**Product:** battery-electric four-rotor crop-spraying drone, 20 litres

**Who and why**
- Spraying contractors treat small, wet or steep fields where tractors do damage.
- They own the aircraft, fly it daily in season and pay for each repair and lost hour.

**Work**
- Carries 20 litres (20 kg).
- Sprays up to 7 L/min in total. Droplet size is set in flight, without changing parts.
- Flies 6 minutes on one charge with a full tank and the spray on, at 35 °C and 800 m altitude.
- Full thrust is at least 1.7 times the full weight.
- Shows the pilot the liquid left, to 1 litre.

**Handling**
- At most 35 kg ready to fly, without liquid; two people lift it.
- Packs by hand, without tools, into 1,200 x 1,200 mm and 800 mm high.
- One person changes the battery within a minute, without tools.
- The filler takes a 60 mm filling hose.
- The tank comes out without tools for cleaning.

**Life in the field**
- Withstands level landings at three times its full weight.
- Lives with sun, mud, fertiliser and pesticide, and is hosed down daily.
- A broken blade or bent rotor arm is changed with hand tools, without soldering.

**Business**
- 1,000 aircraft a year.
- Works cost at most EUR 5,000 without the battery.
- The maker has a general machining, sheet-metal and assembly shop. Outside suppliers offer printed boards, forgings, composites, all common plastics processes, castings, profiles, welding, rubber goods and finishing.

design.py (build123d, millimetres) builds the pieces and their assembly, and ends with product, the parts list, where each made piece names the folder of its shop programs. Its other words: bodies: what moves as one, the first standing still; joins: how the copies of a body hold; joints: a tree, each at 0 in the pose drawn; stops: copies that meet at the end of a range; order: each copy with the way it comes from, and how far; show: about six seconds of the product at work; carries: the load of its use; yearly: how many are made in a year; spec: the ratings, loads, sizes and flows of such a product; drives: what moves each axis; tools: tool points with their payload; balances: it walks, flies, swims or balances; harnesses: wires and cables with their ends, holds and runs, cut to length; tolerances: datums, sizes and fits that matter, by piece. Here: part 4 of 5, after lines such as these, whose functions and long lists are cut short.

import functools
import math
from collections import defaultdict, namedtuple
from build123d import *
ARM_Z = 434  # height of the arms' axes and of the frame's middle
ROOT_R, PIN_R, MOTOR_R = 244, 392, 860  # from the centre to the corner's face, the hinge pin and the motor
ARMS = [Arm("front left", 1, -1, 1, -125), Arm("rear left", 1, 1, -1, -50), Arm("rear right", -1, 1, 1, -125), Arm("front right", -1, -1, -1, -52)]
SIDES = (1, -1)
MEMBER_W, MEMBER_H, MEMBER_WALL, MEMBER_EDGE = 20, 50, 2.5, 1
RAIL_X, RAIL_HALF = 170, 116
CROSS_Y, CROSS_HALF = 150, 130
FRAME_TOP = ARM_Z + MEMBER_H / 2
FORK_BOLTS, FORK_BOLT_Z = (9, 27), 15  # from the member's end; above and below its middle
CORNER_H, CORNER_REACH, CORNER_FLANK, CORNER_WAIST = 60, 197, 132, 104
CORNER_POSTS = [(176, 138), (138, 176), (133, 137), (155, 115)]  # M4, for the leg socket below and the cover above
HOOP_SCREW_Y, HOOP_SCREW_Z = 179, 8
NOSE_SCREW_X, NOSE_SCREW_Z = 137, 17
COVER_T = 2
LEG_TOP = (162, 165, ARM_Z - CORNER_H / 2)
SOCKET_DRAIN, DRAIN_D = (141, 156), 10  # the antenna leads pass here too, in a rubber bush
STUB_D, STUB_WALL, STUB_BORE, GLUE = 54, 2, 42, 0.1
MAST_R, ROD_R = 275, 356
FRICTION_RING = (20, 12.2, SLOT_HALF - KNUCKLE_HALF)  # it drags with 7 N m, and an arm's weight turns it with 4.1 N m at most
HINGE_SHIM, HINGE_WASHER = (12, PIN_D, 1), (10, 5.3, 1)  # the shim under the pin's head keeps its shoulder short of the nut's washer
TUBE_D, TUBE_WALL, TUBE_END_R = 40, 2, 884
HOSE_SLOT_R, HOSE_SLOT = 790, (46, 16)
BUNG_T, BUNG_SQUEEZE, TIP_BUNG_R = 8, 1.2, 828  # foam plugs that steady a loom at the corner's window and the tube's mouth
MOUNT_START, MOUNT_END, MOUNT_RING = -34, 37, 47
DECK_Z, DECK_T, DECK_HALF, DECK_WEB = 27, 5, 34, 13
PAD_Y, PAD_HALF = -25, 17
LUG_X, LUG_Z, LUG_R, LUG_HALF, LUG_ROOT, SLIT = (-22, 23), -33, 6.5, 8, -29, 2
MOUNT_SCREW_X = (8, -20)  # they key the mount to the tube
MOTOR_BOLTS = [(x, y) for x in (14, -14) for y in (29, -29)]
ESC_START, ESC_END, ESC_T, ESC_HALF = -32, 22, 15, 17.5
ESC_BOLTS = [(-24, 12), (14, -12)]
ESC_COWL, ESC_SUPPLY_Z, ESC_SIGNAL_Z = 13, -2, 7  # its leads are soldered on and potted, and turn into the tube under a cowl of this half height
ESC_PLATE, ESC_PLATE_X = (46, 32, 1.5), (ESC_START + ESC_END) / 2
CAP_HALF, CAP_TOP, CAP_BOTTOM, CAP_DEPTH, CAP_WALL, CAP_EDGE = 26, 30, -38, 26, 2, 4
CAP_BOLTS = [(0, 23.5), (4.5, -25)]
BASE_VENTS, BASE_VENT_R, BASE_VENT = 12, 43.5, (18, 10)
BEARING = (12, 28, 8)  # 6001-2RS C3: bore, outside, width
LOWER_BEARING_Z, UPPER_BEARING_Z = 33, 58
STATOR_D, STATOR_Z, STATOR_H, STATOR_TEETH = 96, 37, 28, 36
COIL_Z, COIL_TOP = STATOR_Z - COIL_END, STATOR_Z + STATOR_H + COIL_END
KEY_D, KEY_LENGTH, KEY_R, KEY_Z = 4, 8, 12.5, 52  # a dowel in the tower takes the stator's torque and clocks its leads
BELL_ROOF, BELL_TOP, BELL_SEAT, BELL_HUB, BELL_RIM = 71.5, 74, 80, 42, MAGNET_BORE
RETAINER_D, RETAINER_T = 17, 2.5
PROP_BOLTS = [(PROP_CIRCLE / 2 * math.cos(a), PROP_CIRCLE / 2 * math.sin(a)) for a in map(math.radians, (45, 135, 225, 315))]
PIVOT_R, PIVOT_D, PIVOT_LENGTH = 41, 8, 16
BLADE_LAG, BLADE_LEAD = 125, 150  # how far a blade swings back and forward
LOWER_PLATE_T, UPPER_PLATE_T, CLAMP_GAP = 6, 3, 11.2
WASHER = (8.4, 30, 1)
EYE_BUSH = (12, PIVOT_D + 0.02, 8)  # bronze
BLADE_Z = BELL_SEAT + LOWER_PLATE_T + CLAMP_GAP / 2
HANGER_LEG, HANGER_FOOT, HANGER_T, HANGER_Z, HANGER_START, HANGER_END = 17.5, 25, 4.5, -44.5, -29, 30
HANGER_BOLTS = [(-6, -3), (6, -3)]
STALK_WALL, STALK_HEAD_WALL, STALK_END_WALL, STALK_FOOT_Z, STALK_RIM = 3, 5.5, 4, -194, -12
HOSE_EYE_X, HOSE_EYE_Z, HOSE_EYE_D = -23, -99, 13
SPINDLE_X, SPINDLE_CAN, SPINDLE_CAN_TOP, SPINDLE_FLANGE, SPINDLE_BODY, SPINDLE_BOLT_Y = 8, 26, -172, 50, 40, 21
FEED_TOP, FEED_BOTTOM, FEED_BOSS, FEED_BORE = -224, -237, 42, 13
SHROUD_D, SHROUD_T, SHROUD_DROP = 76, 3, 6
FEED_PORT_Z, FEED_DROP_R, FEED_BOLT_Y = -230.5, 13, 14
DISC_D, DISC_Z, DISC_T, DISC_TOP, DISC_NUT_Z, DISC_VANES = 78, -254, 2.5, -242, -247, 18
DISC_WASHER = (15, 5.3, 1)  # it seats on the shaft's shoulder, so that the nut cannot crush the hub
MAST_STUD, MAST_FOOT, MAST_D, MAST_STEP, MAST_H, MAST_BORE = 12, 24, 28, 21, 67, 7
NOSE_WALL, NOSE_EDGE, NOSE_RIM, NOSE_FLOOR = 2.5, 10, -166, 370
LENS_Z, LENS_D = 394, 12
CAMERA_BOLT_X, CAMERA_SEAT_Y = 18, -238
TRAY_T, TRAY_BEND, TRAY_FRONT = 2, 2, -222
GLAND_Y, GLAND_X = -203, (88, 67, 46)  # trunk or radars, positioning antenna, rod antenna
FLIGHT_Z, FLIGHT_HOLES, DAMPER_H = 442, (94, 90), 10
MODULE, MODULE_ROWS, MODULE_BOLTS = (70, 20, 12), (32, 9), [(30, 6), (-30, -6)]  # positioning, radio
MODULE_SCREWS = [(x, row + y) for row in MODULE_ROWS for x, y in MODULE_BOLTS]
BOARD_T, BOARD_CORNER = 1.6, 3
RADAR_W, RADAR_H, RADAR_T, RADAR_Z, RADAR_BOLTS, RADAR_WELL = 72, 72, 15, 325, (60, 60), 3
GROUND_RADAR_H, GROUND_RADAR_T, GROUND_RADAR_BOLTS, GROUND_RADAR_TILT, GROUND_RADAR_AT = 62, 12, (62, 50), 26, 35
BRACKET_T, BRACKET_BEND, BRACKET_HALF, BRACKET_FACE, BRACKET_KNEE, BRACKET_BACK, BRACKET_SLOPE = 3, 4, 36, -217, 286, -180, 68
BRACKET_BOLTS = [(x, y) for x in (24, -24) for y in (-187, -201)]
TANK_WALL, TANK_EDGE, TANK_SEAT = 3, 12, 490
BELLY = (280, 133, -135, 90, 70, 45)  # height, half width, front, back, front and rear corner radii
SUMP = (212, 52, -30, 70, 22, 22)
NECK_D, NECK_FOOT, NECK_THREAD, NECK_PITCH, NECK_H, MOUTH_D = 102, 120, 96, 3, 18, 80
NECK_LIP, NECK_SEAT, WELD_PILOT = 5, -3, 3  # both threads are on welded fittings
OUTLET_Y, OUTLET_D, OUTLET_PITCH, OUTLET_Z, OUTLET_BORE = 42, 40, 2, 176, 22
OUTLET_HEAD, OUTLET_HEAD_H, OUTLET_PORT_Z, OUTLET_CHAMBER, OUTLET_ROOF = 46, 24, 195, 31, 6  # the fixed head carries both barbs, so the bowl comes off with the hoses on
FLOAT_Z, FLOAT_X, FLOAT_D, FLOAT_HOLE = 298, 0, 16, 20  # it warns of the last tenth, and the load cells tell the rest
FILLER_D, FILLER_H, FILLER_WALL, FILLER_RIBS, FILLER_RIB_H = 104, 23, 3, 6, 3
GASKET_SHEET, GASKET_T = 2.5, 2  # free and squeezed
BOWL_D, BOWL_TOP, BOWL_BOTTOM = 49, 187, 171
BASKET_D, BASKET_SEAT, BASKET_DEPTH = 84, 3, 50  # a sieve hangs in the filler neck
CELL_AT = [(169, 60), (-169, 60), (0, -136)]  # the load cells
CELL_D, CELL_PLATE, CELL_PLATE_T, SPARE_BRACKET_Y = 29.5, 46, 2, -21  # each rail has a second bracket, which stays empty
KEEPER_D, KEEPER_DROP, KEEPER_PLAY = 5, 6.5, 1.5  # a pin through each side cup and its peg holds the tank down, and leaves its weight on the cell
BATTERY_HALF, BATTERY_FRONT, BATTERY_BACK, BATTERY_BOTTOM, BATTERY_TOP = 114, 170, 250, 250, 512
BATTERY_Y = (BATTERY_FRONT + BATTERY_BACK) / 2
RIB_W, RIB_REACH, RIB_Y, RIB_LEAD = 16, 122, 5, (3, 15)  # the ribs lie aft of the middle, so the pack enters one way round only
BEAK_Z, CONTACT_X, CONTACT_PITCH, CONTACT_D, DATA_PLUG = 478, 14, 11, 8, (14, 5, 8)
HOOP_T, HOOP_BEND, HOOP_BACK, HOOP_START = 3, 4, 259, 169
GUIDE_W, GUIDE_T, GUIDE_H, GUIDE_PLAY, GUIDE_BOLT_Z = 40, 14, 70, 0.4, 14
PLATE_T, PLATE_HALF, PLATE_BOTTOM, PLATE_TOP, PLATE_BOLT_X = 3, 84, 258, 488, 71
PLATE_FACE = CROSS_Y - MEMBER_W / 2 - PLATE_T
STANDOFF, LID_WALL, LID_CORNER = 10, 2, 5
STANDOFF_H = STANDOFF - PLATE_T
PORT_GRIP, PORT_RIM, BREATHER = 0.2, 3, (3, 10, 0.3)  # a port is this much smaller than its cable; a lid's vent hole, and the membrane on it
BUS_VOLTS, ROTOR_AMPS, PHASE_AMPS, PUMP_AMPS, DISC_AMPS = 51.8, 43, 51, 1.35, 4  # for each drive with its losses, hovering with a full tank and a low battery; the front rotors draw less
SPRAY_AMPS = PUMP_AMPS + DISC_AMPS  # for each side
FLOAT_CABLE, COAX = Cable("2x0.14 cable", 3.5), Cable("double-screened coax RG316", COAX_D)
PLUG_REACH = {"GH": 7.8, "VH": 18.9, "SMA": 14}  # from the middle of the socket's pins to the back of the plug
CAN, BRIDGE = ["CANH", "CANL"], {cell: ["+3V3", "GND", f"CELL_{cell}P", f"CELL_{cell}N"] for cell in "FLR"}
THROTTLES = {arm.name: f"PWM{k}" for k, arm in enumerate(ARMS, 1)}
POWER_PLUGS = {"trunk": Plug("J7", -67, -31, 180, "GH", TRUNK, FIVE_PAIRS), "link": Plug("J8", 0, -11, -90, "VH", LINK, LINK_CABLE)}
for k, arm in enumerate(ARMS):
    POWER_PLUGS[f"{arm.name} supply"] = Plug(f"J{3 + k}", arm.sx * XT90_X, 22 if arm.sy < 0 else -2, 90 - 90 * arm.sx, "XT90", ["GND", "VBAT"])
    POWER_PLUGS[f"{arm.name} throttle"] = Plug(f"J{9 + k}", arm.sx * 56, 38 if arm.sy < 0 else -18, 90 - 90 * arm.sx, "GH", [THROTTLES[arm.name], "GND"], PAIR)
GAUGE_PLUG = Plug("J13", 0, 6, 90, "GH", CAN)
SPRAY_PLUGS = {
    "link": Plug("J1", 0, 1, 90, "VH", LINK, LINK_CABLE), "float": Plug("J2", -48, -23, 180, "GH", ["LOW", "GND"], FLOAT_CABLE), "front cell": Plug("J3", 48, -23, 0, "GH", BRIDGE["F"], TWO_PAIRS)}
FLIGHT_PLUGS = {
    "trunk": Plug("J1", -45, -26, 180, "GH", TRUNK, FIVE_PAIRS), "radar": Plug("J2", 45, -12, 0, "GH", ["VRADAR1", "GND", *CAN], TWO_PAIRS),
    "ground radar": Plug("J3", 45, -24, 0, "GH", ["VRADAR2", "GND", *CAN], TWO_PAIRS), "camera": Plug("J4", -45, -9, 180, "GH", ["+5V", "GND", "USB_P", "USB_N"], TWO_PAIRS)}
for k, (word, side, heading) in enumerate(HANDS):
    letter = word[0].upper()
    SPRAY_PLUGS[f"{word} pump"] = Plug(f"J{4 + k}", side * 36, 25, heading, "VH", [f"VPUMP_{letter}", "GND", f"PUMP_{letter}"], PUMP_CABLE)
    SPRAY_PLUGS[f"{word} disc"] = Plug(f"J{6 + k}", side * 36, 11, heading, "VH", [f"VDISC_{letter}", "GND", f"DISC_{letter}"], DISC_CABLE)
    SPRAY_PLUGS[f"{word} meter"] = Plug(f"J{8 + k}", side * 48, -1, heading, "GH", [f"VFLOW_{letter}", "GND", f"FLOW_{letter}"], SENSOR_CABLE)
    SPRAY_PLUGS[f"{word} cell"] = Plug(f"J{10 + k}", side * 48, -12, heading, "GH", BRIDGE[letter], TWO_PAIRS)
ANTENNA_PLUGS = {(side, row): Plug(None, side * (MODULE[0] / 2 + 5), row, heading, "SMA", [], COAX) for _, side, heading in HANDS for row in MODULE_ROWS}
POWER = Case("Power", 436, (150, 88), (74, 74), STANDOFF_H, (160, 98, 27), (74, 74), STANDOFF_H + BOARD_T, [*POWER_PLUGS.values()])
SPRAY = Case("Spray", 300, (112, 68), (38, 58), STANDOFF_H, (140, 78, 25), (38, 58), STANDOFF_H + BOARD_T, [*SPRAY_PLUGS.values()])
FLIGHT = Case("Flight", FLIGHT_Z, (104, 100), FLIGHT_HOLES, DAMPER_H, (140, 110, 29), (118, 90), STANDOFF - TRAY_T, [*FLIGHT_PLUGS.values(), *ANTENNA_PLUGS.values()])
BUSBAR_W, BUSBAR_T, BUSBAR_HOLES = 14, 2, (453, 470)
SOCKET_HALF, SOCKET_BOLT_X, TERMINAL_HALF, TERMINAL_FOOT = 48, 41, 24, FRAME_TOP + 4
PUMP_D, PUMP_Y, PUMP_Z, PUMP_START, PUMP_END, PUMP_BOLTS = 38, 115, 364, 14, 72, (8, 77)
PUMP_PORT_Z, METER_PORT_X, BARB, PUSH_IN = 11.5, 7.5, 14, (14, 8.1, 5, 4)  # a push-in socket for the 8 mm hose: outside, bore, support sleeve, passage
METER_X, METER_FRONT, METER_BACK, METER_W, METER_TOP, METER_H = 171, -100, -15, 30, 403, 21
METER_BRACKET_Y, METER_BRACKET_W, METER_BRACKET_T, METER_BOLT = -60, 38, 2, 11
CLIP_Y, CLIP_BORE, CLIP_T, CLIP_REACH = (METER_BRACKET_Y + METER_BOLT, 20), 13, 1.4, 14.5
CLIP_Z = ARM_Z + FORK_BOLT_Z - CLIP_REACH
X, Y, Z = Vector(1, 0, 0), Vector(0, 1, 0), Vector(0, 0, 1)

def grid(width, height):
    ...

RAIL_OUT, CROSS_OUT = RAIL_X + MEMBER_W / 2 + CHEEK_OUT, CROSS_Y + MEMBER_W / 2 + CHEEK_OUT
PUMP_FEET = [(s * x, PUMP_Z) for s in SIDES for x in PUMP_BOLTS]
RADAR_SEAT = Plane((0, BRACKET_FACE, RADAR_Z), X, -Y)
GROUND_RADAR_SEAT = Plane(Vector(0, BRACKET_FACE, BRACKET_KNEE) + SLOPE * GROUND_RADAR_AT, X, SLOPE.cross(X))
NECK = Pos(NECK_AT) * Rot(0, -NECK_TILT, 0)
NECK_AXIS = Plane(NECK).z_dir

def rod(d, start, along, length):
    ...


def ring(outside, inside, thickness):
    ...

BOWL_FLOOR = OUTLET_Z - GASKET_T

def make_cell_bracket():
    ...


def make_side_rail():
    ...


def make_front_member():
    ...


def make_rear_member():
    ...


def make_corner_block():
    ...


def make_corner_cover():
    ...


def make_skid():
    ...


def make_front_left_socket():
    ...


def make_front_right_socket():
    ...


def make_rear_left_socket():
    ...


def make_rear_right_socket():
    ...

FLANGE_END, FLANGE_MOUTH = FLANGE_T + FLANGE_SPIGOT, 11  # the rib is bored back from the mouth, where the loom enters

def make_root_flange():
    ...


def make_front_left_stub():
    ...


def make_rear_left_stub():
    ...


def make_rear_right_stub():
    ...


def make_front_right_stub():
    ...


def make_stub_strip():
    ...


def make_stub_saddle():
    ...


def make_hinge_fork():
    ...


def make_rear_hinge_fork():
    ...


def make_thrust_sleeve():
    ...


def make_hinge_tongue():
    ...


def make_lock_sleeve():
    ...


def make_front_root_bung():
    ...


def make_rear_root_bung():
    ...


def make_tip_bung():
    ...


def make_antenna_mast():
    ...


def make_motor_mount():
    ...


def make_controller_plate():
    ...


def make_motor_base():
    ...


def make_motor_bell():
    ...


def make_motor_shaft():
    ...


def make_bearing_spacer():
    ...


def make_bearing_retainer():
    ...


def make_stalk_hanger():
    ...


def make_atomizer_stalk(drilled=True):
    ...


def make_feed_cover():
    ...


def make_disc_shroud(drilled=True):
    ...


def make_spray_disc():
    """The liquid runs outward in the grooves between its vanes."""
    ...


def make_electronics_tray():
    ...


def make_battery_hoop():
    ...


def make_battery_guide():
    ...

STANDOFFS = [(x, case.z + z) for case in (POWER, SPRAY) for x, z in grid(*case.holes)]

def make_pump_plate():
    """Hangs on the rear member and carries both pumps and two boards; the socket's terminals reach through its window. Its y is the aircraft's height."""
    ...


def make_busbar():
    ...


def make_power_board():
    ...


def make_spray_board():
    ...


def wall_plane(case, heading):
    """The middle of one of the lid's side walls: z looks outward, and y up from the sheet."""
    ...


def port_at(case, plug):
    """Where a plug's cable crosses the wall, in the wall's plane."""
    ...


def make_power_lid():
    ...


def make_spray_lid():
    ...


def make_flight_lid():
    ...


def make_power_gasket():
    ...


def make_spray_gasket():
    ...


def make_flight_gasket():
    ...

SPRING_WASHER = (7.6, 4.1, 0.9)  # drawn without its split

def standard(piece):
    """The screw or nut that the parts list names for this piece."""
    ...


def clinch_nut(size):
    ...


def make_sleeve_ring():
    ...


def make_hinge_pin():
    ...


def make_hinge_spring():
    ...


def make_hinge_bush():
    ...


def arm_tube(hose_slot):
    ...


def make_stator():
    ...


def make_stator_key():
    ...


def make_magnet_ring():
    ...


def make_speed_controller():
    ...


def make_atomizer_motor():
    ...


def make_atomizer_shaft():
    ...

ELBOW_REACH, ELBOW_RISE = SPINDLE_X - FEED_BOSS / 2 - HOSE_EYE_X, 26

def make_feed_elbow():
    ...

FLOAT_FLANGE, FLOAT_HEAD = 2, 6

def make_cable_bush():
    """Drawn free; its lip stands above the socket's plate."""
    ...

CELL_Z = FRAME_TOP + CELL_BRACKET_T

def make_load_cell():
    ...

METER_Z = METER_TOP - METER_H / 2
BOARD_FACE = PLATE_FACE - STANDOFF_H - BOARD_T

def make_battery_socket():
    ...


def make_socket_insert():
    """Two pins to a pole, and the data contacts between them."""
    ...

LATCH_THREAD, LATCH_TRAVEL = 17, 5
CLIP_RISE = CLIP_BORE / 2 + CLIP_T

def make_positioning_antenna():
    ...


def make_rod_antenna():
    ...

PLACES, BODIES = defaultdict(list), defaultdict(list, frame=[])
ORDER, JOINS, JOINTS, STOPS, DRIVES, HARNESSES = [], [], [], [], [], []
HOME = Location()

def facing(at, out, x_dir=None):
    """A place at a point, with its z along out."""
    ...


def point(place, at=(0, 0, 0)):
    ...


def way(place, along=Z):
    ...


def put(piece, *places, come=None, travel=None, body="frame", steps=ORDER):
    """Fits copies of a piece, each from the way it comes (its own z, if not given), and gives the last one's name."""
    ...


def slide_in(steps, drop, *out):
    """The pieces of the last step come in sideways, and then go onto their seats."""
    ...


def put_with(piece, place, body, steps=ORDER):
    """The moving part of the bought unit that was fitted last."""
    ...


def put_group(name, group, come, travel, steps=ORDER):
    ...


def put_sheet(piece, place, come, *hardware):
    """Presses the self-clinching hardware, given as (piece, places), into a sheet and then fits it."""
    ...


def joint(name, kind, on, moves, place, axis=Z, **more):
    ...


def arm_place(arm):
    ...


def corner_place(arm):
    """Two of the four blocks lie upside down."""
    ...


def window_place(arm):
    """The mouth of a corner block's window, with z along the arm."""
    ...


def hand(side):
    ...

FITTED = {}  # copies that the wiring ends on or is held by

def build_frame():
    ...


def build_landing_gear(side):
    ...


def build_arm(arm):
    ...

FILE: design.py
def build_pod(arm):
    pod, body, rotor, rear = arm_place(arm) * Pos(MOTOR_R, 0, 0), f"{arm.name} arm", f"{arm.name} rotor", arm.sy > 0
    mount = put("Motor mount", pod, come=way(pod, X), travel=80, body=body)
    put("Mount screw", *[pod * facing((x, MOUNT_RING / 2, 0), Y) for x in MOUNT_SCREW_X], body=body)
    JOINS.append([mount, FITTED[arm.name, "tube"], "clamp"])
    motor, bell, hub = [], [], Pos(point(pod)) * Rot(0, 0, arm.blade_angle)
    base = put("Motor base", pod, body=body, steps=motor)
    for z, come in ((LOWER_BEARING_Z, -Z), (UPPER_BEARING_Z, Z)):
        JOINS.append([put("Bearing outer ring", pod * Pos(0, 0, z), come=come, body=body, steps=motor), base, "press"])
        put_with("Bearing inner ring", pod * Pos(0, 0, z), rotor, motor)
        if z == LOWER_BEARING_Z:
            put("Bearing spacer", pod * Pos(0, 0, z + BEARING[2]), body=rotor, steps=motor)
    key = put("Stator key", pod * facing((-KEY_R, 0, KEY_Z), -X), travel=20, body=body, steps=motor)
    stator = FITTED[arm.name, "stator"] = put("Stator", pod, body=body, steps=motor)
    put_group(f"{arm.name} stator", motor, Z, 30)
    top = put("Motor bell", hub, body=rotor, steps=bell)
    shaft, magnets = put("Motor shaft", hub, body=rotor, steps=bell), put("Magnet ring", hub, come=-Z, body=rotor, steps=bell)
    put_group(f"{arm.name} bell", bell, Z, 60, motor)  # balanced first to G 6.3, with epoxy putty under its roof
    put("Bearing retainer", pod * facing((0, 0, LOWER_BEARING_Z), -Z), body=rotor, steps=motor)
    put("Retainer screw", pod * facing((0, 0, LOWER_BEARING_Z - RETAINER_T), -Z), body=rotor, steps=motor)
    JOINS.extend([[stator, base, "glue"], [shaft, top, "press"], [magnets, top, "glue"], [key, base, "press"]])
    put("Motor screw", *[pod * facing((x, y, DECK_Z - DECK_T), -Z) for x, y in MOTOR_BOLTS], body=body)
    if rear:
        build_atomizer(arm, pod)
    put("Hanger screw" if rear else "Clamp screw", *[pod * facing((x, LUG_HALF + HANGER_T * rear, LUG_Z), Y) for x in LUG_X], body=body)
    pad = pod * facing((0, PAD_Y, 0), -Y, X)
    FITTED[arm.name, "controller"] = put("Speed controller", pad, body=body)
    put("Controller plate", pad * Pos(0, 0, ESC_T), body=body)
    put("Controller screw", *[pad * Pos(x, z, ESC_T + ESC_PLATE[2]) for x, z in ESC_BOLTS], body=body)
    joint(rotor, "hinge", body, rotor, pod * Pos(0, 0, STATOR_Z + STATOR_H / 2), Z * arm.spin)
    DRIVES.append({"joint": rotor, "by": [stator, magnets], "rated": 7.9, "peak": 12, "speed": 3450 * 6})  # 133 N of thrust at 2,400 rpm; 250 N at 3,300 rpm, with 109 A in the phases and 86 A from the bus; 3,450 rpm only in hot, thin air; the controller limits the peak


def build_atomizer(arm, pod):
    unit, body, disc, spindle = [], f"{arm.name} arm", f"{hand(arm.sx)} disc", pod * Pos(SPINDLE_X, 0, 0)
    fit = functools.partial(put, body=body, steps=unit)
    FITTED[arm.name, "stalk"] = fit("Atomizer stalk", pod)
    fit("Stalk hanger", pod)
    fit("Stalk screw", *[pod * Pos(x, y, HANGER_Z + HANGER_T) for x, y in HANGER_BOLTS])
    fit("Lock nut M4", *[pod * facing((x, y, HANGER_Z - STALK_HEAD_WALL), -Z) for x, y in HANGER_BOLTS])
    slide_in(unit, 8, way(pod, -X) * 60)
    motor = FITTED[arm.name, "atomizer"] = fit("Atomizer motor", spindle, come=-Z)
    shaft = put_with("Atomizer shaft", spindle, disc, unit)
    fit("Lock nut M3", *[spindle * Pos(0, s * SPINDLE_BOLT_Y, STALK_FOOT_Z + STALK_END_WALL) for s in SIDES], come=way(pod, -X), travel=60)
    fit("Spindle screw", *[spindle * facing((0, s * SPINDLE_BOLT_Y, STALK_FOOT_Z - 4), -Z) for s in SIDES], travel=45)
    fit("Feed cover", spindle, steps=(feed := []))
    FITTED[arm.name, "elbow"] = fit("Feed elbow", spindle * facing((-FEED_BOSS / 2, 0, FEED_PORT_Z), -X, -Y), steps=feed)
    put_group(f"{hand(arm.sx)} feed", feed, -Z, 40, unit)
    fit("Disc shroud", spindle * Pos(0, 0, FEED_BOTTOM - SHROUD_T), come=-Z)
    fit("Feed screw", *[spindle * facing((0, s * FEED_BOLT_Y, FEED_BOTTOM - SHROUD_T), -Z) for s in SIDES])
    fit("Spray disc", spindle, come=-Z, body=disc)
    fit("Disc washer", spindle * facing((0, 0, DISC_NUT_Z), -Z), body=disc)
    fit("Disc nut", spindle * facing((0, 0, DISC_NUT_Z - DISC_WASHER[2]), -Z), body=disc)
    put_group(f"{hand(arm.sx)} atomizer", unit, -Z, 40)
    joint(disc, "hinge", body, disc, spindle * Pos(0, 0, FEED_TOP))
    DRIVES.append({"joint": disc, "by": [motor, shaft], "rated": 0.09, "peak": 0.18, "speed": 16000 * 6})  # full speed up to 2 L/min, 8,000 rpm at 4 L/min


def build_propeller(arm):
    rotor, hub = f"{arm.name} rotor", Pos(point(arm_place(arm), (MOTOR_R, 0, 0))) * Rot(0, 0, arm.blade_angle)
    floor, pivots = BELL_SEAT + LOWER_PLATE_T, [hub * Rot(0, 0, turn) * Pos(PIVOT_R, 0, 0) for turn in (0, 180)]
    fit = functools.partial(put, body=rotor, steps=(unit := []))
    fit("Lower clamp plate", hub * Pos(0, 0, BELL_SEAT))
    for k, pivot in enumerate(pivots, 1):
        body = f"{arm.name} blade {k}"
        washer = fit("Blade washer", pivot * Pos(0, 0, floor))
        copy = fit("CCW blade" if arm.spin > 0 else "CW blade", pivot * Pos(0, 0, BLADE_Z), body=body, steps=(eye := []))  # weighed, and paired within 0.5 g
        JOINS.append([fit("Blade bush", pivot * Pos(0, 0, BLADE_Z - EYE_BUSH[2] / 2), body=body, steps=eye), copy, "press"])
        put_group(body, eye, Z, 60, unit)
        fit("Blade washer", pivot * Pos(0, 0, floor + CLAMP_GAP - WASHER[2]))
        joint(body, "hinge", rotor, body, pivot * Pos(0, 0, BLADE_Z), Z * arm.spin, range=[-BLADE_LAG, BLADE_LEAD], holds_by=[washer, copy])
    fit("Upper clamp plate", hub * Pos(0, 0, floor + CLAMP_GAP))
    fit("Pivot spring", *[pivot * Pos(0, 0, floor + CLAMP_GAP + UPPER_PLATE_T) for pivot in pivots])
    fit("Blade pivot", *[pivot * Pos(0, 0, floor) for pivot in pivots])
    fit("Pivot nut", *[pivot * facing((0, 0, BELL_SEAT), -Z) for pivot in pivots])
    put_group(f"{arm.name} propeller", unit, Z, 30)
    put("Propeller screw", *[hub * Pos(x, y, floor) for x, y in PROP_BOLTS], travel=40, body=rotor)


PLATE = facing((0, PLATE_FACE, 0), -Y, X)


def case_place(case):
    """The middle of a case, on the face of the sheet that closes its back."""
    return facing((0, NOSE_RIM if case is FLIGHT else PLATE_FACE, case.z), -Y, X)


def screw_busbars(face, z, steps):
    put("Terminal washer", *[face * Pos(s * CONTACT_X, z, BUSBAR_T) for s in SIDES], travel=20, steps=steps)
    put("Terminal screw", *[face * Pos(s * CONTACT_X, z, BUSBAR_T + SPRING_WASHER[2]) for s in SIDES], steps=steps)


def build_power():
    back = PLATE * Pos(0, 0, -PLATE_T)
    put_sheet("Pump plate", back, -Y, ("Standoff", [back * Pos(at) for at in STANDOFFS]), ("Clinch nut M4", [back * facing(at, -Z) for at in PUMP_FEET]))
    bolts = [(x, ARM_Z + z) for x, z in grid(2 * PLATE_BOLT_X, 2 * FORK_BOLT_Z)]
    put("Through bolt", *[PLATE * Pos(at) for at in bolts])
    put("Lock nut M4", *[facing((x, CROSS_Y + MEMBER_W / 2, z), Y) for x, z in bolts])
    put("Battery socket", Pos(0, CROSS_Y, FRAME_TOP), come=Y)
    put_with("Socket insert", Pos(0, CROSS_Y, BEAK_Z), "frame")
    put("Socket bolt", *[Pos(s * SOCKET_BOLT_X, CROSS_Y, FRAME_TOP + 4) for s in SIDES])
    put("Lock nut M4", *[facing((s * SOCKET_BOLT_X, CROSS_Y, FRAME_TOP - MEMBER_H), -Z) for s in SIDES])
    JOINS.extend([put(f"{case.name} gasket", case_place(case)), "Pump plate-1", "glue"] for case in (POWER, SPRAY))
    face, power = PLATE * Pos(0, 0, STANDOFF_H + BOARD_T), []
    put("Power board", case_place(POWER) * Pos(0, 0, STANDOFF_H), steps=power)
    put("Busbar", *[face * Pos(s * CONTACT_X, BUSBAR_HOLES[0]) for s in SIDES], steps=power)
    screw_busbars(face, BUSBAR_HOLES[0], power)
    put("Terminal nut", *[face * facing((s * CONTACT_X, BUSBAR_HOLES[0], -BOARD_T), -Z) for s in SIDES], steps=power)
    put_group("power board", power, -Y, 40)
    screw_busbars(face, BUSBAR_HOLES[1], ORDER)
    put("Spray board", case_place(SPRAY) * Pos(0, 0, STANDOFF_H))
    put("Battery hoop", Pos(0, 0, ARM_Z), come=Y)
    for side in SIDES:
        inner = facing((side * (CORNER_FLANK - HOOP_T), BATTERY_Y + RIB_Y, ARM_Z), Z, X * side)
        put("Hoop screw", *[facing((side * (CORNER_FLANK - HOOP_T), HOOP_SCREW_Y, ARM_Z + s * HOOP_SCREW_Z), X * -side) for s in SIDES])
        put("Battery guide", inner)
        put("Guide screw", *[inner * facing((HOOP_T, 0, s * GUIDE_BOLT_Z), X) for s in SIDES])


def build_spray_side(side):
    pump, name = PLATE * Pos(0, PUMP_Z) * Rot(0, 0, 90 - 90 * side), f"{hand(side)} pump"
    axis = pump * Pos(0, 0, PLATE_FACE - PUMP_Y)
    FITTED[side, "pump"] = put("Pump", pump)
    DRIVES.append({"joint": name, "by": [FITTED[side, "pump"], put_with("Pump impeller", axis, name)], "rated": 0.15, "peak": 0.4, "speed": 3000 * 6})
    joint(name, "hinge", "frame", name, axis * Pos(PUMP_END - 20, 0, 0), X)
    put("Pump screw", *[pump * Pos(x, 0, 4) for x in PUMP_BOLTS], travel=45)
    inner, outer = side * (RAIL_X - MEMBER_W / 2), side * (RAIL_X + MEMBER_W / 2)
    bracket = facing((0, METER_BRACKET_Y, 0), Z, X * side)
    put_sheet("Meter bracket", bracket, X * side, ("Clinch nut M3", [bracket * Pos(METER_X, s * METER_BOLT, METER_TOP + METER_BRACKET_T) for s in SIDES]))
    stations = (METER_BRACKET_Y - METER_BOLT, *CLIP_Y)
    put("Through bolt", *[facing((outer + side * METER_BRACKET_T * (y < 0), y, ARM_Z + FORK_BOLT_Z), X * side) for y in stations])
    for y in CLIP_Y:
        FITTED[side, y] = put("Cable clip", facing((inner, y, CLIP_Z), X * -side, Z))
    put("Lock nut M4", *[facing((inner - side * 2 * CLIP_T * (y in CLIP_Y), y, ARM_Z + FORK_BOLT_Z), X * -side) for y in stations])
    meter = Pos(side * METER_X, METER_BRACKET_Y, METER_Z)
    FITTED[side, "meter"] = put("Flow meter", meter, come=-Z, travel=30)
    put("Meter screw", *[meter * facing((0, s * METER_BOLT, -METER_H / 2), -Z) for s in SIDES])


def build_load_cells():
    on_rails = [facing((s * (RAIL_X + MEMBER_W / 2), y, ARM_Z), Z, X * s) for y in (CELL_AT[0][1], SPARE_BRACKET_Y) for s in SIDES]
    for place in (*on_rails, facing((0, MEMBER_W / 2 - CROSS_Y, ARM_Z), Z, Y)):
        put("Cell bracket", place)
        put("Frame screw", *[place * facing((-MEMBER_W, 0, s * FORK_BOLT_Z), -X) for s in SIDES])
    put("Load cell", *[Pos(x, y, CELL_Z) for x, y in CELL_AT])


def build_avionics():
    put_sheet("Radar bracket", HOME, -Z, ("Clinch nut M4", [facing((x, y, NOSE_FLOOR - BRACKET_T), -Z) for x, y in BRACKET_BOLTS]))
    put("Bracket screw", *[Pos(x, y, NOSE_FLOOR + TRAY_T) for x, y in BRACKET_BOLTS])
    for piece, seat, bolts, thickness in (("Radar", RADAR_SEAT, RADAR_BOLTS, RADAR_T), ("Ground radar", GROUND_RADAR_SEAT, GROUND_RADAR_BOLTS, GROUND_RADAR_T)):
        put(piece, Location(seat))
        put(f"{piece} screw", *[Location(seat) * Pos(x, y, thickness - RADAR_WELL) for x, y in grid(*bolts)])
    for side in SIDES:
        for x in GLAND_X:
            FITTED[side, "gland", x] = put("Coax gland" if x != GLAND_X[0] else "Twin gland" if side > 0 else "Cable gland", facing((side * x, GLAND_Y, NOSE_FLOOR), -Z, Y), travel=20)
    put("Gland nut", *[facing((s * x, GLAND_Y, NOSE_FLOOR + TRAY_T), Z, Y) for s in SIDES for x in GLAND_X], travel=15)
    JOINS.append([put("Flight gasket", case_place(FLIGHT)), "Electronics tray-1", "glue"])
    under = case_place(FLIGHT) * Pos(0, 0, DAMPER_H)
    put("Damper", *[under * Pos(x, y, -DAMPER_H) for x, y in grid(*FLIGHT_HOLES)])
    put("Flight board", under, steps=(flight := []))
    for piece, row in zip(("Positioning module", "Radio module"), MODULE_ROWS):
        JOINS.append([put(piece, under * Pos(0, row, BOARD_T), steps=flight), "Flight board-1", "solder"])
    put("Module screw", *[under * Pos(x, y, BOARD_T + MODULE[2]) for x, y in MODULE_SCREWS], steps=flight)
    put("Lock nut M3", *[under * facing(at, -Z) for at in MODULE_SCREWS], steps=flight)
    put_group("flight board", flight, -Y, 60)
    put("Board screw", *[under * Pos(x, y, BOARD_T) for x, y in grid(*FLIGHT_HOLES)])


def seal_wiring():
    """The looms were drawn in through empty tubes and open corners; now the bungs, covers and lids go on."""
    for k, arm in enumerate(ARMS, 1):
        place, top = arm_place(arm), ARM_Z + CORNER_H / 2
        root = FITTED[arm.name, "root"] = put("Front root bung" if arm.sy < 0 else "Rear root bung", window_place(arm) * Pos(0, 0, -BUNG_T / 2), come=way(place, -X), travel=15)
        tip = FITTED[arm.name, "tip"] = put("Tip bung", place * facing((TIP_BUNG_R - BUNG_T / 2, 0, 0), X), travel=80, body=f"{arm.name} arm")
        JOINS.extend([[root, f"Corner block-{k}", "press"], [tip, FITTED[arm.name, "tube"], "press"]])
        put("Corner cover", Pos(0, 0, CORNER_H / 2 + COVER_T * (arm.sx != arm.sy)) * corner_place(arm), come=Z)
        slide_in(ORDER, 3, Vector(arm.sx, -arm.sy) * 10, Z * 60)
        put("Cover screw", *[Pos(arm.sx * x, arm.sy * y, top + COVER_T) for x, y in CORNER_POSTS[:2]])
    for case in (POWER, SPRAY, FLIGHT):
        place = case_place(case)
        cover = put(f"{case.name} lid", place)
        put("Lid screw", *[place * Pos(x, y, case.seat + LID_WALL) for x, y in grid(*case.wells)], travel=45)
        JOINS.append([put("Lid vent", place * Pos(0, 0, case.lid[2]), travel=10), cover, "glue"])


def build_tank():
    tank, outlet = [], Pos(0, OUTLET_Y, 0)
    put("Tank", HOME, steps=tank)
    pegs = [("Tank peg", facing((x, y, TANK_SEAT), -Z, X)) for x, y in CELL_AT]
    for piece, place in (("Filler neck", NECK * Pos(0, 0, NECK_SEAT)), ("Outlet spigot", facing((0, OUTLET_Y, SUMP[0]), -Z, X)), *pegs):
        JOINS.append([put(piece, place, travel=30, steps=tank), "Tank-1", "weld"])  # on a hot plate, in a jig that places the pegs and turns the ports sideways
    wall = facing((FLOAT_X, BELLY[3], FLOAT_Z), Y)
    seal = put("Float seal", wall, steps=tank)
    JOINS.extend([[seal, "Tank-1", "press"], [put("Float switch", wall, travel=80, steps=tank), seal, "press"]])
    put("Sump barb", *[outlet * facing((s * OUTLET_HEAD / 2, 0, OUTLET_PORT_Z), X * s) for s in SIDES], steps=tank)
    JOINS.append([put("Strainer", outlet * Pos(0, 0, BOWL_FLOOR), come=-Z, steps=tank), "Outlet spigot-1", "press"])
    put_group("tank", tank, Z, 400)
    JOINS.extend(["Tank-1", f"Load cell-{k}", "rests"] for k in (1, 2, 3))
    for k, (x, y) in enumerate(CELL_AT[:2], 1):
        JOINS.append([put("Tank pin", facing((x, y + CELL_D / 2, TANK_SEAT - KEEPER_DROP), Y, X), travel=45), f"Load cell-{k}", "snap"])
    put("Strainer bowl", outlet, body="bowl", steps=(bowl := []))
    put("Outlet gasket", outlet * Pos(0, 0, BOWL_FLOOR), body="bowl", steps=bowl)
    put_group("bowl", bowl, -Z, 30)
    joint("bowl", "screw", "frame", "bowl", outlet * Pos(0, 0, BOWL_TOP), -Z, pitch=OUTLET_PITCH, range=[0, 360 * (BOWL_TOP - OUTLET_Z) / OUTLET_PITCH], comes_out=True)
    JOINS.append([put("Filler basket", NECK * Pos(0, 0, NECK_H - BASKET_SEAT), travel=70), "Filler neck-1", "rests"])
    put("Filler cap", NECK, body="cap", steps=(cap := []))
    put("Filler gasket", NECK * Pos(0, 0, NECK_H + GASKET_T - GASKET_SHEET), come=-NECK_AXIS, body="cap", steps=cap)
    JOINS.append([put("Cap vent", NECK * Pos(0, 0, FILLER_H), come=-NECK_AXIS, body="cap", steps=cap), "Filler cap-1", "snap"])
    put_group("cap", cap, NECK_AXIS, 40)
    joint("cap", "screw", "frame", "cap", NECK, pitch=NECK_PITCH, range=[0, 360 * NECK_H / NECK_PITCH], comes_out=True)


def close_up():
    for arm in ARMS:
        end = arm_place(arm) * Pos(MOTOR_R + MOUNT_END, 0, 0)
        put("Pod cap", end * Rot(0, 0, 90), come=way(end, X), body=f"{arm.name} arm")
        put("Cap screw", *[end * facing((CAP_WALL, y, z), X) for y, z in CAP_BOLTS], travel=45, body=f"{arm.name} arm")
    put("Nose cover", HOME, steps=(nose := []))
    camera = facing((0, CAMERA_SEAT_Y, LENS_Z), Y, X)
    put("Camera", camera, travel=90, steps=nose)
    put("Camera screw", *[camera * Pos(s * CAMERA_BOLT_X, 0, 2) for s in SIDES], travel=90, steps=nose)
    put_group("nose", nose, -Y, 110)
    put("Nose screw", *[facing((x, -CORNER_REACH - NOSE_WALL, ARM_Z + z), -Y) for x, z in grid(2 * NOSE_SCREW_X, 2 * NOSE_SCREW_Z)], travel=50)


def build_battery():
    latch = facing((0, BATTERY_BACK + 1 + LATCH_THREAD, ARM_Z), Y)
    put("Latch body", latch, steps=(plunger := []))
    put_with("Latch pin", latch, "latch", plunger)
    put("Latch nut", facing((0, HOOP_BACK, ARM_Z), Y), come=-Y, travel=30, steps=plunger)
    put_group("latch", plunger, Y, 40)
    put("Latch nut", facing((0, HOOP_BACK - HOOP_T, ARM_Z), -Y))
    put("Battery", Pos(0, BATTERY_Y, 0), travel=280, body="battery")
    ORDER[-1]["aside"] = {"Latch pin-1": Y * LATCH_TRAVEL}
    joint("latch", "slide", "frame", "latch", latch, range=[0, LATCH_TRAVEL])
    joint("battery", "slide", "frame", "battery", Pos(0, BATTERY_Y, ARM_Z), range=[0, 260], comes_out=True, holds_by="hand", after={"latch": LATCH_TRAVEL})


build_frame()
for side in SIDES:
    build_landing_gear(side)
for arm in ARMS:
    build_arm(arm)
    build_pod(arm)
build_power()
for side in SIDES:
    build_spray_side(side)
build_avionics()
WIRED_AFTER = ORDER[-1]["put"][-1]
seal_wiring()
build_tank()
close_up()
for arm in ARMS:
    build_propeller(arm)
build_battery()


# ---------------------------------------------------------------- wiring and hoses
# VBAT    51.8 V, 167 A, 355 A for seconds  battery, whose electronic switch cuts every drive > socket > busbars > power board > four XT90 > speed controllers > phase leads
# VSPRAY  51.8 V, 5.4 A a side  power board, 10 A fuse > link > spray board > a pump behind a 4 A and an atomizer behind a 6.3 A slow fuse, each with its own driver and a speed wire
# +12V    0.45 A  first 1 A converter on the power board > trunk > flight board, and nothing else
# VAUX    12 V, 0.45 A  second 1 A converter > trunk > radars; link > spray board and flow meters; each sensor has a resettable fuse, and a diode lets this rail stand in for +12V
# +5V     0.9 A  converter on the flight board > positioning module, radio module and camera
# +3V3    0.2 A  a regulator on the flight board and one on the spray board > processors, sensors, load cells and float switch
# Each speed controller has a screened throttle pair of its own, and needs no encoder or brake.
# One CAN bus runs from the flight board to the spray board, with short stubs to the radars and to the battery's gauge.
CORES = {
    "GND": "black", "+12V": "orange", "+5V": "orange", "+3V3": "orange", "VAUX": "brown", "CANH": "yellow", "CANL": "green", "USB_N": "green",
    **dict(zip(THROTTLES.values(), ("white", "grey", "blue", "violet"))), **{nets[-1]: "green" for nets in BRIDGE.values()}}
SUPPLY_WIRE, PHASE_WIRE = "AWG8 silicone", "AWG10 silicone"
HOSE, SUCTION_HOSE = {"kind": "black PU hose 8x5", "d": 8, "colour": "black"}, {"kind": "black PU hose 12x8", "d": 12, "colour": "black"}

def on_board(case, plug, **more):
    return {"board": f"{case.name} board-1", "ref": plug.ref, "out": way(case_place(case), X.rotate(Axis.Z, plug.heading)), "keyed": "labelled, and cut to reach its own socket only", **more}


def end(copy, by, place, at, out, **more):
    return {"on": copy, "by": by, "at": point(place, at), "out": way(place, out), **more}


def hold(place, at, along, **by):
    return {**by, "at": point(place, at), "along": way(place, Vector(along).normalized())}


def gland(side, x):
    return hold(HOME, (side * x, GLAND_Y, NOSE_FLOOR - 10), Z, by=FITTED[side, "gland", x])


def port(case, plug):
    return hold(case_place(case) * Location(wall_plane(case, plug.heading)), port_at(case, plug), Z, by=f"{case.name} gasket-1")


def span(case, plug):
    """A cable runs straight from its plug to its port."""
    return round(-wall_plane(case, plug.heading).to_local_coords(Vector(plug.x, plug.y)).Z - PLUG_REACH[plug.series], 1)


def cable(plug, start, finish, amps, **other_amps):
    """A core from each pin of a board's plug; only supplies and their return carry the current."""
    cores = [[net, str(pin), str(pin), CORES.get(net, "red" if net[0] == "V" else "white"), other_amps.get(net, amps) if net[0] in "V+G" else 0.02] for pin, net in enumerate(plug.nets, 1)]
    return {**plug.cable._asdict(), "from": start, "to": finish, "cores": cores}


def covered(cover, *via):
    return {"via": list(via), "cover": cover}


def harness(name, ends, runs, wires=(), cables=(), holds=(), after=WIRED_AFTER):
    HARNESSES.append({"name": name, "after": after, "ends": ends, "holds": dict(holds), "runs": runs, "wires": list(wires), "cables": list(cables)})
    return HARNESSES[-1]


def branch(loom, ends, holds, runs, wires=(), cables=()):
    loom["ends"].update(ends)
    loom["holds"].update(holds)
    for key, more in (("runs", runs), ("wires", wires), ("cables", cables)):
        loom[key].extend(more)


def wire_arm(arm):
    """The loom is drawn in, then soldered to the controller and potted there; the slack for folding lies between the two bungs."""
    place, supply, throttle = arm_place(arm), POWER_PLUGS[f"{arm.name} supply"], POWER_PLUGS[f"{arm.name} throttle"]
    pod, controller, middle = place * Pos(MOTOR_R, 0, 0), FITTED[arm.name, "controller"], PAD_Y - ESC_T / 2
    ends = {
        "power": on_board(POWER, supply, mm2=9),  # an overmoulded XT90, whose cups take AWG8
        "throttle": on_board(POWER, throttle),
        "supply": end(controller, "solder", pod, (ESC_END, middle, ESC_SUPPLY_Z), X, row=Z, pitch=6.4),
        "command": end(controller, "solder", pod, (ESC_END, middle, ESC_SIGNAL_Z), X, row=way(pod, Y), pitch=2)}
    holds = {"port": port(POWER, throttle), "root": hold(window_place(arm), (0, 0, 0), Z, by=FITTED[arm.name, "root"]), "tip": hold(place, (TIP_BUNG_R, 0, 0), X, by=FITTED[arm.name, "tip"])}
    wires = [[net, f"power.{pin}", f"supply.{pin}", f"{SUPPLY_WIRE} {colour}", ROTOR_AMPS] for pin, (net, colour) in enumerate(zip(supply.nets, ("black", "red")), 1)]
    runs = [["throttle", span(POWER, throttle), "port"], ["tip", 120, point(pod, (22, 4, -2)), point(pod, (42, -14, -2)), "supply"],
            ["tip", 120, point(pod, (22, 4, 8)), point(pod, (43, -14, 8)), "command"]]
    loom = harness(f"{arm.name} arm", ends, runs, wires, [cable(throttle, "throttle", "command", 0.02)], holds)
    (wire_front_arm if arm.sy < 0 else wire_rear_arm)(arm, loom, point(place, (ROOT_R + FLANGE_END, 0, -3)))
    vent = pod * Rot(0, 0, 210)
    ends = {"controller": end(controller, "solder", pod, (ESC_START, middle, -9), -X, row=Z, pitch=5.4),
            "stator": end(FITTED[arm.name, "stator"], "lead", vent, (BASE_VENT_R - 0.5, 0, COIL_Z), -Z, row=way(vent, -Y), pitch=5.4)}
    harness(f"{arm.name} phases", ends, [["controller", 58, point(pod, (-55, -31, 5)), "stator"]], [[phase, f"controller.{k}", f"stator.{k}", f"{PHASE_WIRE} black", PHASE_AMPS] for k, phase in enumerate("UVW", 1)])


def wire_front_arm(arm, loom, stub):
    """Along the side rail, whose clips it shares with the front load cell's lead on the left and with the trunk on the right."""
    s, rail = arm.sx, RAIL_X - MEMBER_W / 2 - CLIP_RISE
    holds = {"aft": hold(HOME, (s * 134, 86, 452), (s * 0.6, -1, -0.2)), "fore": hold(HOME, (s * 143, -78, ARM_Z), (-s * 0.45, -1, 0)),
             **{name: hold(HOME, (s * rail, y, CLIP_Z), -Y, by=FITTED[s, y]) for name, y in zip(("front clip", "rear clip"), CLIP_Y)}}
    runs = [["power", 59, "aft"], ["port", 80, "aft"], ["aft", 75, "rear clip", CLIP_Y[1] - CLIP_Y[0], "front clip", 31, "fore", 50, (s * 133, -104, ARM_Z), "root"], covered("braid", "root", 700, stub, "tip")]
    branch(loom, {}, holds, runs)
    if s > 0:
        plug = SPRAY_PLUGS["front cell"]
        ends = {"bridge": on_board(SPRAY, plug), "cell": end("Load cell-3", "lead", Pos(*CELL_AT[2], CELL_Z), (CELL_D / 2, 0, 4), X)}
        runs = [["bridge", span(SPRAY, plug), "cell port", 235, (110, 108, 310), (108, 96, 400), (122, 104, 444), "aft"], ["fore", 125, (126, -112, 460), (100, -136, 469), "tie", 55, "cell"]]
        holds = {"cell port": port(SPRAY, plug), "tie": hold(HOME, (66, -146, FRAME_TOP + 2), -X, by="tape", on="Front member-1")}
        branch(loom, ends, holds, runs, cables=[cable(plug, "bridge", "cell", 0.01)])
    else:
        plug, far, x = POWER_PLUGS["trunk"], FLIGHT_PLUGS["trunk"], -GLAND_X[0]
        ends = {"trunk": on_board(POWER, plug), "flight": on_board(FLIGHT, far, fitted_in_place=True)}
        runs = [["trunk", span(POWER, plug), "trunk port", 90, (-108, 121, 418), "aft"],
                ["fore", 125, (-118, -124, 400), "tie", 145, (x + 8, -182, 312), "gland", 88, (x - 16, -194, 404), "flight port", span(FLIGHT, far), "flight"]]
        holds = {"trunk port": port(POWER, plug), "flight port": port(FLIGHT, far), "gland": gland(s, -x), "tie": hold(HOME, (x, 2.5 - CROSS_OUT, 380), (0.4, 0, -1), by="tape", on="Electronics tray-1")}
        branch(loom, ends, holds, runs, cables=[cable(plug, "trunk", "flight", 0.45)])


def wire_rear_arm(arm, loom, stub):
    """The hose and the atomizer's lead share the tube, and leave it by the slot underneath."""
    s, place, plug = arm.sx, arm_place(arm), SPRAY_PLUGS[f"{hand(arm.sx)} disc"]
    pod = place * Pos(MOTOR_R, 0, 0)
    ends = {
        "disc": on_board(SPRAY, plug, fitted_in_place=True),
        "meter": end(FITTED[s, "meter"], "fitting", HOME, (s * (METER_X - METER_PORT_X), METER_BACK + BARB, METER_Z), Y),
        "atomizer": end(FITTED[arm.name, "atomizer"], "lead", pod, (SPINDLE_X - 5, 0, SPINDLE_CAN_TOP), Z),
        "elbow": end(FITTED[arm.name, "elbow"], "fitting", pod, (HOSE_EYE_X, 0, FEED_PORT_Z + ELBOW_RISE), Z)}
    holds = {"disc port": port(SPRAY, plug), "fork": hold(place, (HOSE_SLOT_R - 65, 0, 0), X), "eye": hold(pod, (HOSE_EYE_X, 0, HOSE_EYE_Z), -Z, by=FITTED[arm.name, "stalk"])}
    runs = [["power", 53, (s * 122, 113, ARM_Z), "root"], ["port", 76, (s * 118, 111, 424), "root"], ["disc", span(SPRAY, plug), "disc port", 180, (s * 98, 102, 345), (s * 104, 97, 405), "root"],
            ["meter", 155, (s * 146, 52, 396), (s * 125, 88, 422), "root"], covered("braid", "root", 590, stub, "fork"), ["fork", 108, "tip"],
            covered("braid", "fork", 170, point(place, (HOSE_SLOT_R, 0, 1 - TUBE_D / 2)), point(pod, (-38, 0, -56)), "eye"), ["eye", 106, "elbow"], ["eye", 81, "atomizer"]]
    branch(loom, ends, holds, runs, cables=[cable(plug, "disc", "atomizer", DISC_AMPS), {**HOSE, "from": "meter", "to": "elbow"}])


def wire_antennas(arm):
    """Both leads drop through the leg socket and loop up into their glands."""
    s, place = arm.sx, arm_place(arm)
    drain = Vector(s * SOCKET_DRAIN[0], -SOCKET_DRAIN[1], LEG_TOP[2])
    for key, module, row, x, at, out, bend, outer, inner in (
            ("gnss", "Positioning module-1", MODULE_ROWS[0], GLAND_X[1], (MAST_R, 0, STUB_D / 2 + MAST_H - 8), -Z, (MAST_R - 1, 0, 9), 310, 150),
            ("rod", "Radio module-1", MODULE_ROWS[1], GLAND_X[2], (ROD_R, 0, 4 - STUB_D / 2), Z, (ROD_R - 20, 8, -6), 335, 145)):
        plug = ANTENNA_PLUGS[s, row]
        ends = {"antenna": end(FITTED[arm.name, key], "lead", place, at, out),
                "module": end(module, "SMA", case_place(FLIGHT), (plug.x, row, port_at(FLIGHT, plug)[1]), X * s, fitted_in_place=True, keyed="labelled")}
        way_out = [point(place, bend), point(place, (ROOT_R, 0, -12)), drain + Z * 6, drain - Z * 8, (s * (x + 22), GLAND_Y + 14, 334)]
        way_in = [(s * (x + 12), GLAND_Y - 4, FLIGHT_Z + row - 45), (s * 96, GLAND_Y + 6, FLIGHT_Z + row - 12)]
        harness(f"{arm.name} {key} lead", ends, [["antenna", outer, *way_out, "gland", inner, *way_in, "port", span(FLIGHT, plug), "module"]],
                cables=[{**COAX._asdict(), "from": "antenna", "to": "module"}], holds={"gland": gland(s, x), "port": port(FLIGHT, plug)})


def unit_lead(name, unit, amps, *via, holds=()):
    """A bought unit's own lead, plugged into the spray board."""
    plug = SPRAY_PLUGS[name]
    harness(f"{name} lead", {"board": on_board(SPRAY, plug), "unit": unit}, [["board", span(SPRAY, plug), "port", *via, "unit"]],
            cables=[cable(plug, "board", "unit", amps)], holds={"port": port(SPRAY, plug), **dict(holds)})


def wire_spray_side(s):
    """The right pump is the left one turned over, so its inlet is the upper port."""
    k = SIDES.index(s)
    pump, meter, axis = FITTED[s, "pump"], FITTED[s, "meter"], PLATE_FACE - PUMP_Y
    inlet, outlet = (end(pump, "fitting", PLACES["Pump"][k], (PUMP_END + BARB, y, axis), X) for y in (-PUMP_PORT_Z, PUMP_PORT_Z))
    sump = end(f"Sump barb-{k + 1}", "fitting", HOME, (s * (OUTLET_HEAD / 2 + BARB), OUTLET_Y, OUTLET_PORT_Z), X * s)
    run = ["sump", 270 if s > 0 else 290, (s * 96, 62, 207), (s * 129, 104, 295), (s * 126, 122, inlet["at"].Z - 24), "pump"]
    harness(f"{hand(s)} suction hose", {"sump": sump, "pump": inlet}, [run], cables=[{**SUCTION_HOSE, "from": "sump", "to": "pump"}], after="@tank")
    meter_inlet = end(meter, "fitting", HOME, (s * (METER_X + METER_PORT_X), METER_BACK + BARB, METER_Z), Y)
    harness(f"{hand(s)} delivery hose", {"pump": outlet, "meter": meter_inlet}, [["pump", 178, (s * 155, 82, outlet["at"].Z + 8), "meter"]], cables=[{**HOSE, "from": "pump", "to": "meter"}])
    lead = Vector(s * 34, PUMP_Y, PUMP_Z) + Vector(0, -1, -1).normalized() * (PUMP_D - 3) / 2
    unit_lead(f"{hand(s)} pump", end(pump, "lead", HOME, lead, Vector(s, -0.4, -1).normalized()), PUMP_AMPS, 170, (s * 62, 97, 322), (s * 92, 106, 316))
    unit_lead(f"{hand(s)} meter", end(meter, "lead", HOME, (s * (METER_X - METER_W / 2), METER_BACK - 10, METER_Z - 4), X * -s), 0.04,
              210, (s * 104, 108, 318), (s * 122, 90, 360), "rail", 80, holds={"rail": hold(HOME, (s * 157.5, 8, FRAME_TOP - MEMBER_H + 4), -Y, tie=f"Side rail-{k + 1}")})
    unit_lead(f"{hand(s)} cell", end(f"Load cell-{k + 1}", "lead", Pos(*CELL_AT[k], CELL_Z), (-s * CELL_D / 2, 0, 4), X * -s), 0.01, 245, (s * 114, 96, 330), (s * 139, 66, 425))


def wire_float():
    """A sealed plug in front of the spray lid parts the lead when the tank is lifted out."""
    inline = {"by": "M8 3", "at": (-50, 104, 262)}
    unit_lead("float", {**inline, "out": -X, "mates": "float tail.plug"}, 0.01, 120, (-98, 116, 270))
    ends = {"plug": {**inline, "out": X, "mates": "float lead.unit"}, "unit": end("Float switch-1", "lead", HOME, (FLOAT_X, BELLY[3] + FLOAT_HEAD, FLOAT_Z), Vector(0, 0.6, -0.8))}
    harness("float tail", ends, [["plug", 51, "unit"]], cables=[cable(SPRAY_PLUGS["float"], "plug", "unit", 0.01)], after="@tank")


def wire_nose():
    x, radar_plug, ground_plug = GLAND_X[0], FLIGHT_PLUGS["radar"], FLIGHT_PLUGS["ground radar"]
    ends = {"radar": end("Radar-1", "M8 4", Location(RADAR_SEAT), (0, 0, -5), -Z, fitted_in_place=True, keyed="labelled"),
            "ground": end("Ground radar-1", "M8 4", Location(GROUND_RADAR_SEAT), (0, 0, -5), -Z, fitted_in_place=True, keyed="labelled"),
            "first": on_board(FLIGHT, radar_plug, fitted_in_place=True), "second": on_board(FLIGHT, ground_plug, fitted_in_place=True)}
    runs = [["radar", 145, (30, -160, 318), (x - 12, GLAND_Y + 8, 316), "pair"], ["ground", 160, (x - 20, GLAND_Y + 12, 314), "pair"], ["pair", 14, "gland"],
            ["gland", 90, "first port", span(FLIGHT, radar_plug), "first"], ["gland", 80, (x + 16, -194, 404), "second port", span(FLIGHT, ground_plug), "second"]]
    holds = {"pair": hold(HOME, gland(1, x)["at"] - Z * 14, Z), "gland": gland(1, x), "first port": port(FLIGHT, radar_plug), "second port": port(FLIGHT, ground_plug)}
    harness("radars", ends, runs, cables=[cable(radar_plug, "first", "radar", 0.17), cable(ground_plug, "second", "ground", 0.13)], holds=holds)
    plug = FLIGHT_PLUGS["camera"]
    ends = {"board": on_board(FLIGHT, plug), "camera": end("Camera-1", "lead", HOME, (-11, CAMERA_SEAT_Y + 7, LENS_Z), (-1, 0.3, 0.3))}
    harness("camera lead", ends, [["board", span(FLIGHT, plug), "port", 170, (-104, -200, 428), (-70, -222, 412), "camera"]],
            cables=[cable(plug, "board", "camera", 0.2)], holds={"port": port(FLIGHT, plug)})


def wire_boards():
    upper, lower = POWER_PLUGS["link"], SPRAY_PLUGS["link"]
    harness("link", {"power": on_board(POWER, upper), "spray": on_board(SPRAY, lower)}, [["power", span(POWER, upper), "upper", 50, "lower", span(SPRAY, lower), "spray"]],
            cables=[cable(upper, "power", "spray", SPRAY_AMPS, VAUX=0.15)], holds={"upper": port(POWER, upper), "lower": port(SPRAY, lower)})
    ends = {"board": on_board(POWER, GAUGE_PLUG), "socket": end("Battery socket-1", "lead", HOME, (0, BOARD_FACE, BUSBAR_HOLES[1]), -Y, row=X)}
    harness("gauge lead", ends, [covered("twisted", "board", 24, "socket")], [[net, f"board.{pin}", f"socket.{pin}", f"AWG26 silicone {CORES[net]}", 0.02] for pin, net in enumerate(CAN, 1)])


for arm in ARMS:
    wire_arm(arm)
    if arm.sy < 0:
        wire_antennas(arm)
for side in SIDES:
    wire_spray_side(side)
wire_float()
wire_nose()
wire_boards()


def copies(piece, shape):
    return [place * shape for place in PLACES[piece]]


if __name__ == "__main__":
    assembly = Compound(children=[
        *copies("Corner block", make_corner_block()),  # Corner block
        *copies("Side rail", make_side_rail()),  # Side rail
        *copies("Rear member", make_rear_member()),  # Rear member
        *copies("Front member", make_front_member()),  # Front member
        *copies("Cell bracket", make_cell_bracket()),  # Cell bracket
        *copies("Frame screw", standard("Frame screw")),  # Frame screw
        *copies("Load cell", make_load_cell()),  # Load cell
        *copies("Electronics tray", make_electronics_tray()),  # Electronics tray
        *copies("Clinch nut M3", clinch_nut(3)),  # Clinch nut M3
        *copies("Tray screw", standard("Tray screw")),  # Tray screw
        *copies("Corner cover", make_corner_cover()),  # Corner cover
        *copies("Cover screw", standard("Cover screw")),  # Cover screw
        *copies("Skid", make_skid()),  # Skid
        *copies("Front left socket", make_front_left_socket()),  # Front left socket
        *copies("Cable bush", make_cable_bush()),  # Cable bush
        *copies("Leg bolt", standard("Leg bolt")),  # Leg bolt
        *copies("Lock nut M4", standard("Lock nut M4")),  # Lock nut M4
        *copies("Rear left socket", make_rear_left_socket()),  # Rear left socket
        *copies("Socket screw", standard("Socket screw")),  # Socket screw
        *copies("Front right socket", make_front_right_socket()),  # Front right socket
        *copies("Rear right socket", make_rear_right_socket()),  # Rear right socket
        *copies("Root flange", make_root_flange()),  # Root flange
        *copies("Front root bung", make_front_root_bung()),  # Front root bung
        *copies("Flange screw", standard("Flange screw")),  # Flange screw
        *copies("Front left stub", make_front_left_stub()),  # Front left stub
        *copies("Hinge fork", make_hinge_fork()),  # Hinge fork
        *copies("Rear hinge fork", make_rear_hinge_fork()),  # Rear hinge fork
        *copies("Stub strip", make_stub_strip()),  # Stub strip
        *copies("Stub saddle", make_stub_saddle()),  # Stub saddle
        *copies("Saddle screw", standard("Saddle screw")),  # Saddle screw
        *copies("Stub screw", standard("Stub screw")),  # Stub screw
        *copies("Hinge tongue", make_hinge_tongue()),  # Hinge tongue
        *copies("Hinge bush", make_hinge_bush()),  # Hinge bush
        *copies("Friction ring", ring(*FRICTION_RING)),  # Friction ring
        *copies("Thrust sleeve", make_thrust_sleeve()),  # Thrust sleeve
        *copies("Hinge spring", make_hinge_spring()),  # Hinge spring
        *copies("Hinge shim", ring(*HINGE_SHIM)),  # Hinge shim
        *copies("Hinge pin", make_hinge_pin()),  # Hinge pin
        *copies("Hinge washer", ring(*HINGE_WASHER)),  # Hinge washer
        *copies("Hinge nut", standard("Hinge nut")),  # Hinge nut
        *copies("Lock sleeve", make_lock_sleeve()),  # Lock sleeve
        *copies("Sleeve ring", make_sleeve_ring()),  # Sleeve ring
        *copies("Front arm tube", arm_tube(False)),  # Front arm tube
        *copies("Stop screw", standard("Stop screw")),  # Stop screw
        *copies("Tip bung", make_tip_bung()),  # Tip bung
        *copies("Antenna mast", make_antenna_mast()),  # Antenna mast
        *copies("Mast screw", standard("Mast screw")),  # Mast screw
        *copies("Positioning antenna", make_positioning_antenna()),  # Positioning antenna
        *copies("Rod antenna", make_rod_antenna()),  # Rod antenna
        *copies("Motor mount", make_motor_mount()),  # Motor mount
        *copies("Mount screw", standard("Mount screw")),  # Mount screw
        *copies("Motor base", make_motor_base()),  # Motor base
        *copies("Bearing outer ring", ring(BEARING[1], 17.4, BEARING[2])),  # Bearing outer ring
        *copies("Bearing inner ring", ring(17.1, BEARING[0], BEARING[2])),  # Bearing inner ring
        *copies("Bearing spacer", make_bearing_spacer()),  # Bearing spacer
        *copies("Stator key", make_stator_key()),  # Stator key
        *copies("Stator", make_stator()),  # Stator
        *copies("Motor bell", make_motor_bell()),  # Motor bell
        *copies("Motor shaft", make_motor_shaft()),  # Motor shaft
        *copies("Magnet ring", make_magnet_ring()),  # Magnet ring
        *copies("Bearing retainer", make_bearing_retainer()),  # Bearing retainer
        *copies("Retainer screw", standard("Retainer screw")),  # Retainer screw
        *copies("Motor screw", standard("Motor screw")),  # Motor screw
        *copies("Clamp screw", standard("Clamp screw")),  # Clamp screw
        *copies("Speed controller", make_speed_controller()),  # Speed controller
        *copies("Controller plate", make_controller_plate()),  # Controller plate
        *copies("Controller screw", standard("Controller screw")),  # Controller screw
        *copies("Rear root bung", make_rear_root_bung()),  # Rear root bung
        *copies("Rear left stub", make_rear_left_stub()),  # Rear left stub
        *copies("Rear arm tube", arm_tube(True)),  # Rear arm tube
        *copies("Atomizer stalk", make_atomizer_stalk()),  # Atomizer stalk
        *copies("Stalk hanger", make_stalk_hanger()),  # Stalk hanger
        *copies("Stalk screw", standard("Stalk screw")),  # Stalk screw
        *copies("Atomizer motor", make_atomizer_motor()),  # Atomizer motor
        *copies("Atomizer shaft", make_atomizer_shaft()),  # Atomizer shaft
        *copies("Lock nut M3", standard("Lock nut M3")),  # Lock nut M3
        *copies("Spindle screw", standard("Spindle screw")),  # Spindle screw
        *copies("Feed cover", make_feed_cover()),  # Feed cover
        *copies("Disc shroud", make_disc_shroud()),  # Disc shroud
        *copies("Feed screw", standard("Feed screw")),  # Feed screw
        *copies("Feed elbow", make_feed_elbow()),  # Feed elbow
        *copies("Spray disc", make_spray_disc()),  # Spray disc
        *copies("Disc washer", ring(*DISC_WASHER)),  # Disc washer
        *copies("Disc nut", standard("Disc nut")),  # Disc nut
        *copies("Hanger screw", standard("Hanger screw")),  # Hanger screw
        *copies("Rear right stub", make_rear_right_stub()),  # Rear right stub
        *copies("Front right stub", make_front_right_stub()),  # Front right stub
        *copies("Pump plate", make_pump_plate()),  # Pump plate
        *copies("Standoff", ring(4.2, 3, STANDOFF)),  # Standoff
        *copies("Clinch nut M4", clinch_nut(4)),  # Clinch nut M4
        *copies("Through bolt", standard("Through bolt")),  # Through bolt
        *copies("Battery socket", make_battery_socket()),  # Battery socket
        *copies("Socket insert", make_socket_insert()),  # Socket insert
        *copies("Socket bolt", standard("Socket bolt")),  # Socket bolt
        *copies("Power board", make_power_board()),  # Power board
        *copies("Busbar", make_busbar()),  # Busbar
        *copies("Terminal washer", ring(*SPRING_WASHER)),  # Terminal washer
        *copies("Terminal screw", standard("Terminal screw")),  # Terminal screw
        *copies("Terminal nut", standard("Terminal nut")),  # Terminal nut
        *copies("Spray board", make_spray_board()),  # Spray board
        *copies("Power lid", make_power_lid()),  # Power lid
        *copies("Lid screw", standard("Lid screw")),  # Lid screw
        *copies("Spray lid", make_spray_lid()),  # Spray lid
        *copies("Flight lid", make_flight_lid()),  # Flight lid
        *copies("Power gasket", make_power_gasket()),  # Power gasket
        *copies("Spray gasket", make_spray_gasket()),  # Spray gasket
        *copies("Flight gasket", make_flight_gasket()),  # Flight gasket
        *copies("Lid vent", rod(BREATHER[1], (0, 0, 0), Z, BREATHER[2])),  # Lid vent
        *copies("Battery hoop", make_battery_hoop()),  # Battery hoop
        *copies("Hoop screw", standard("Hoop screw")),  # Hoop screw
        *copies("Battery guide", make_battery_guide()),  # Battery guide
        *copies("Guide screw", standard("Guide screw")),  # Guide screw
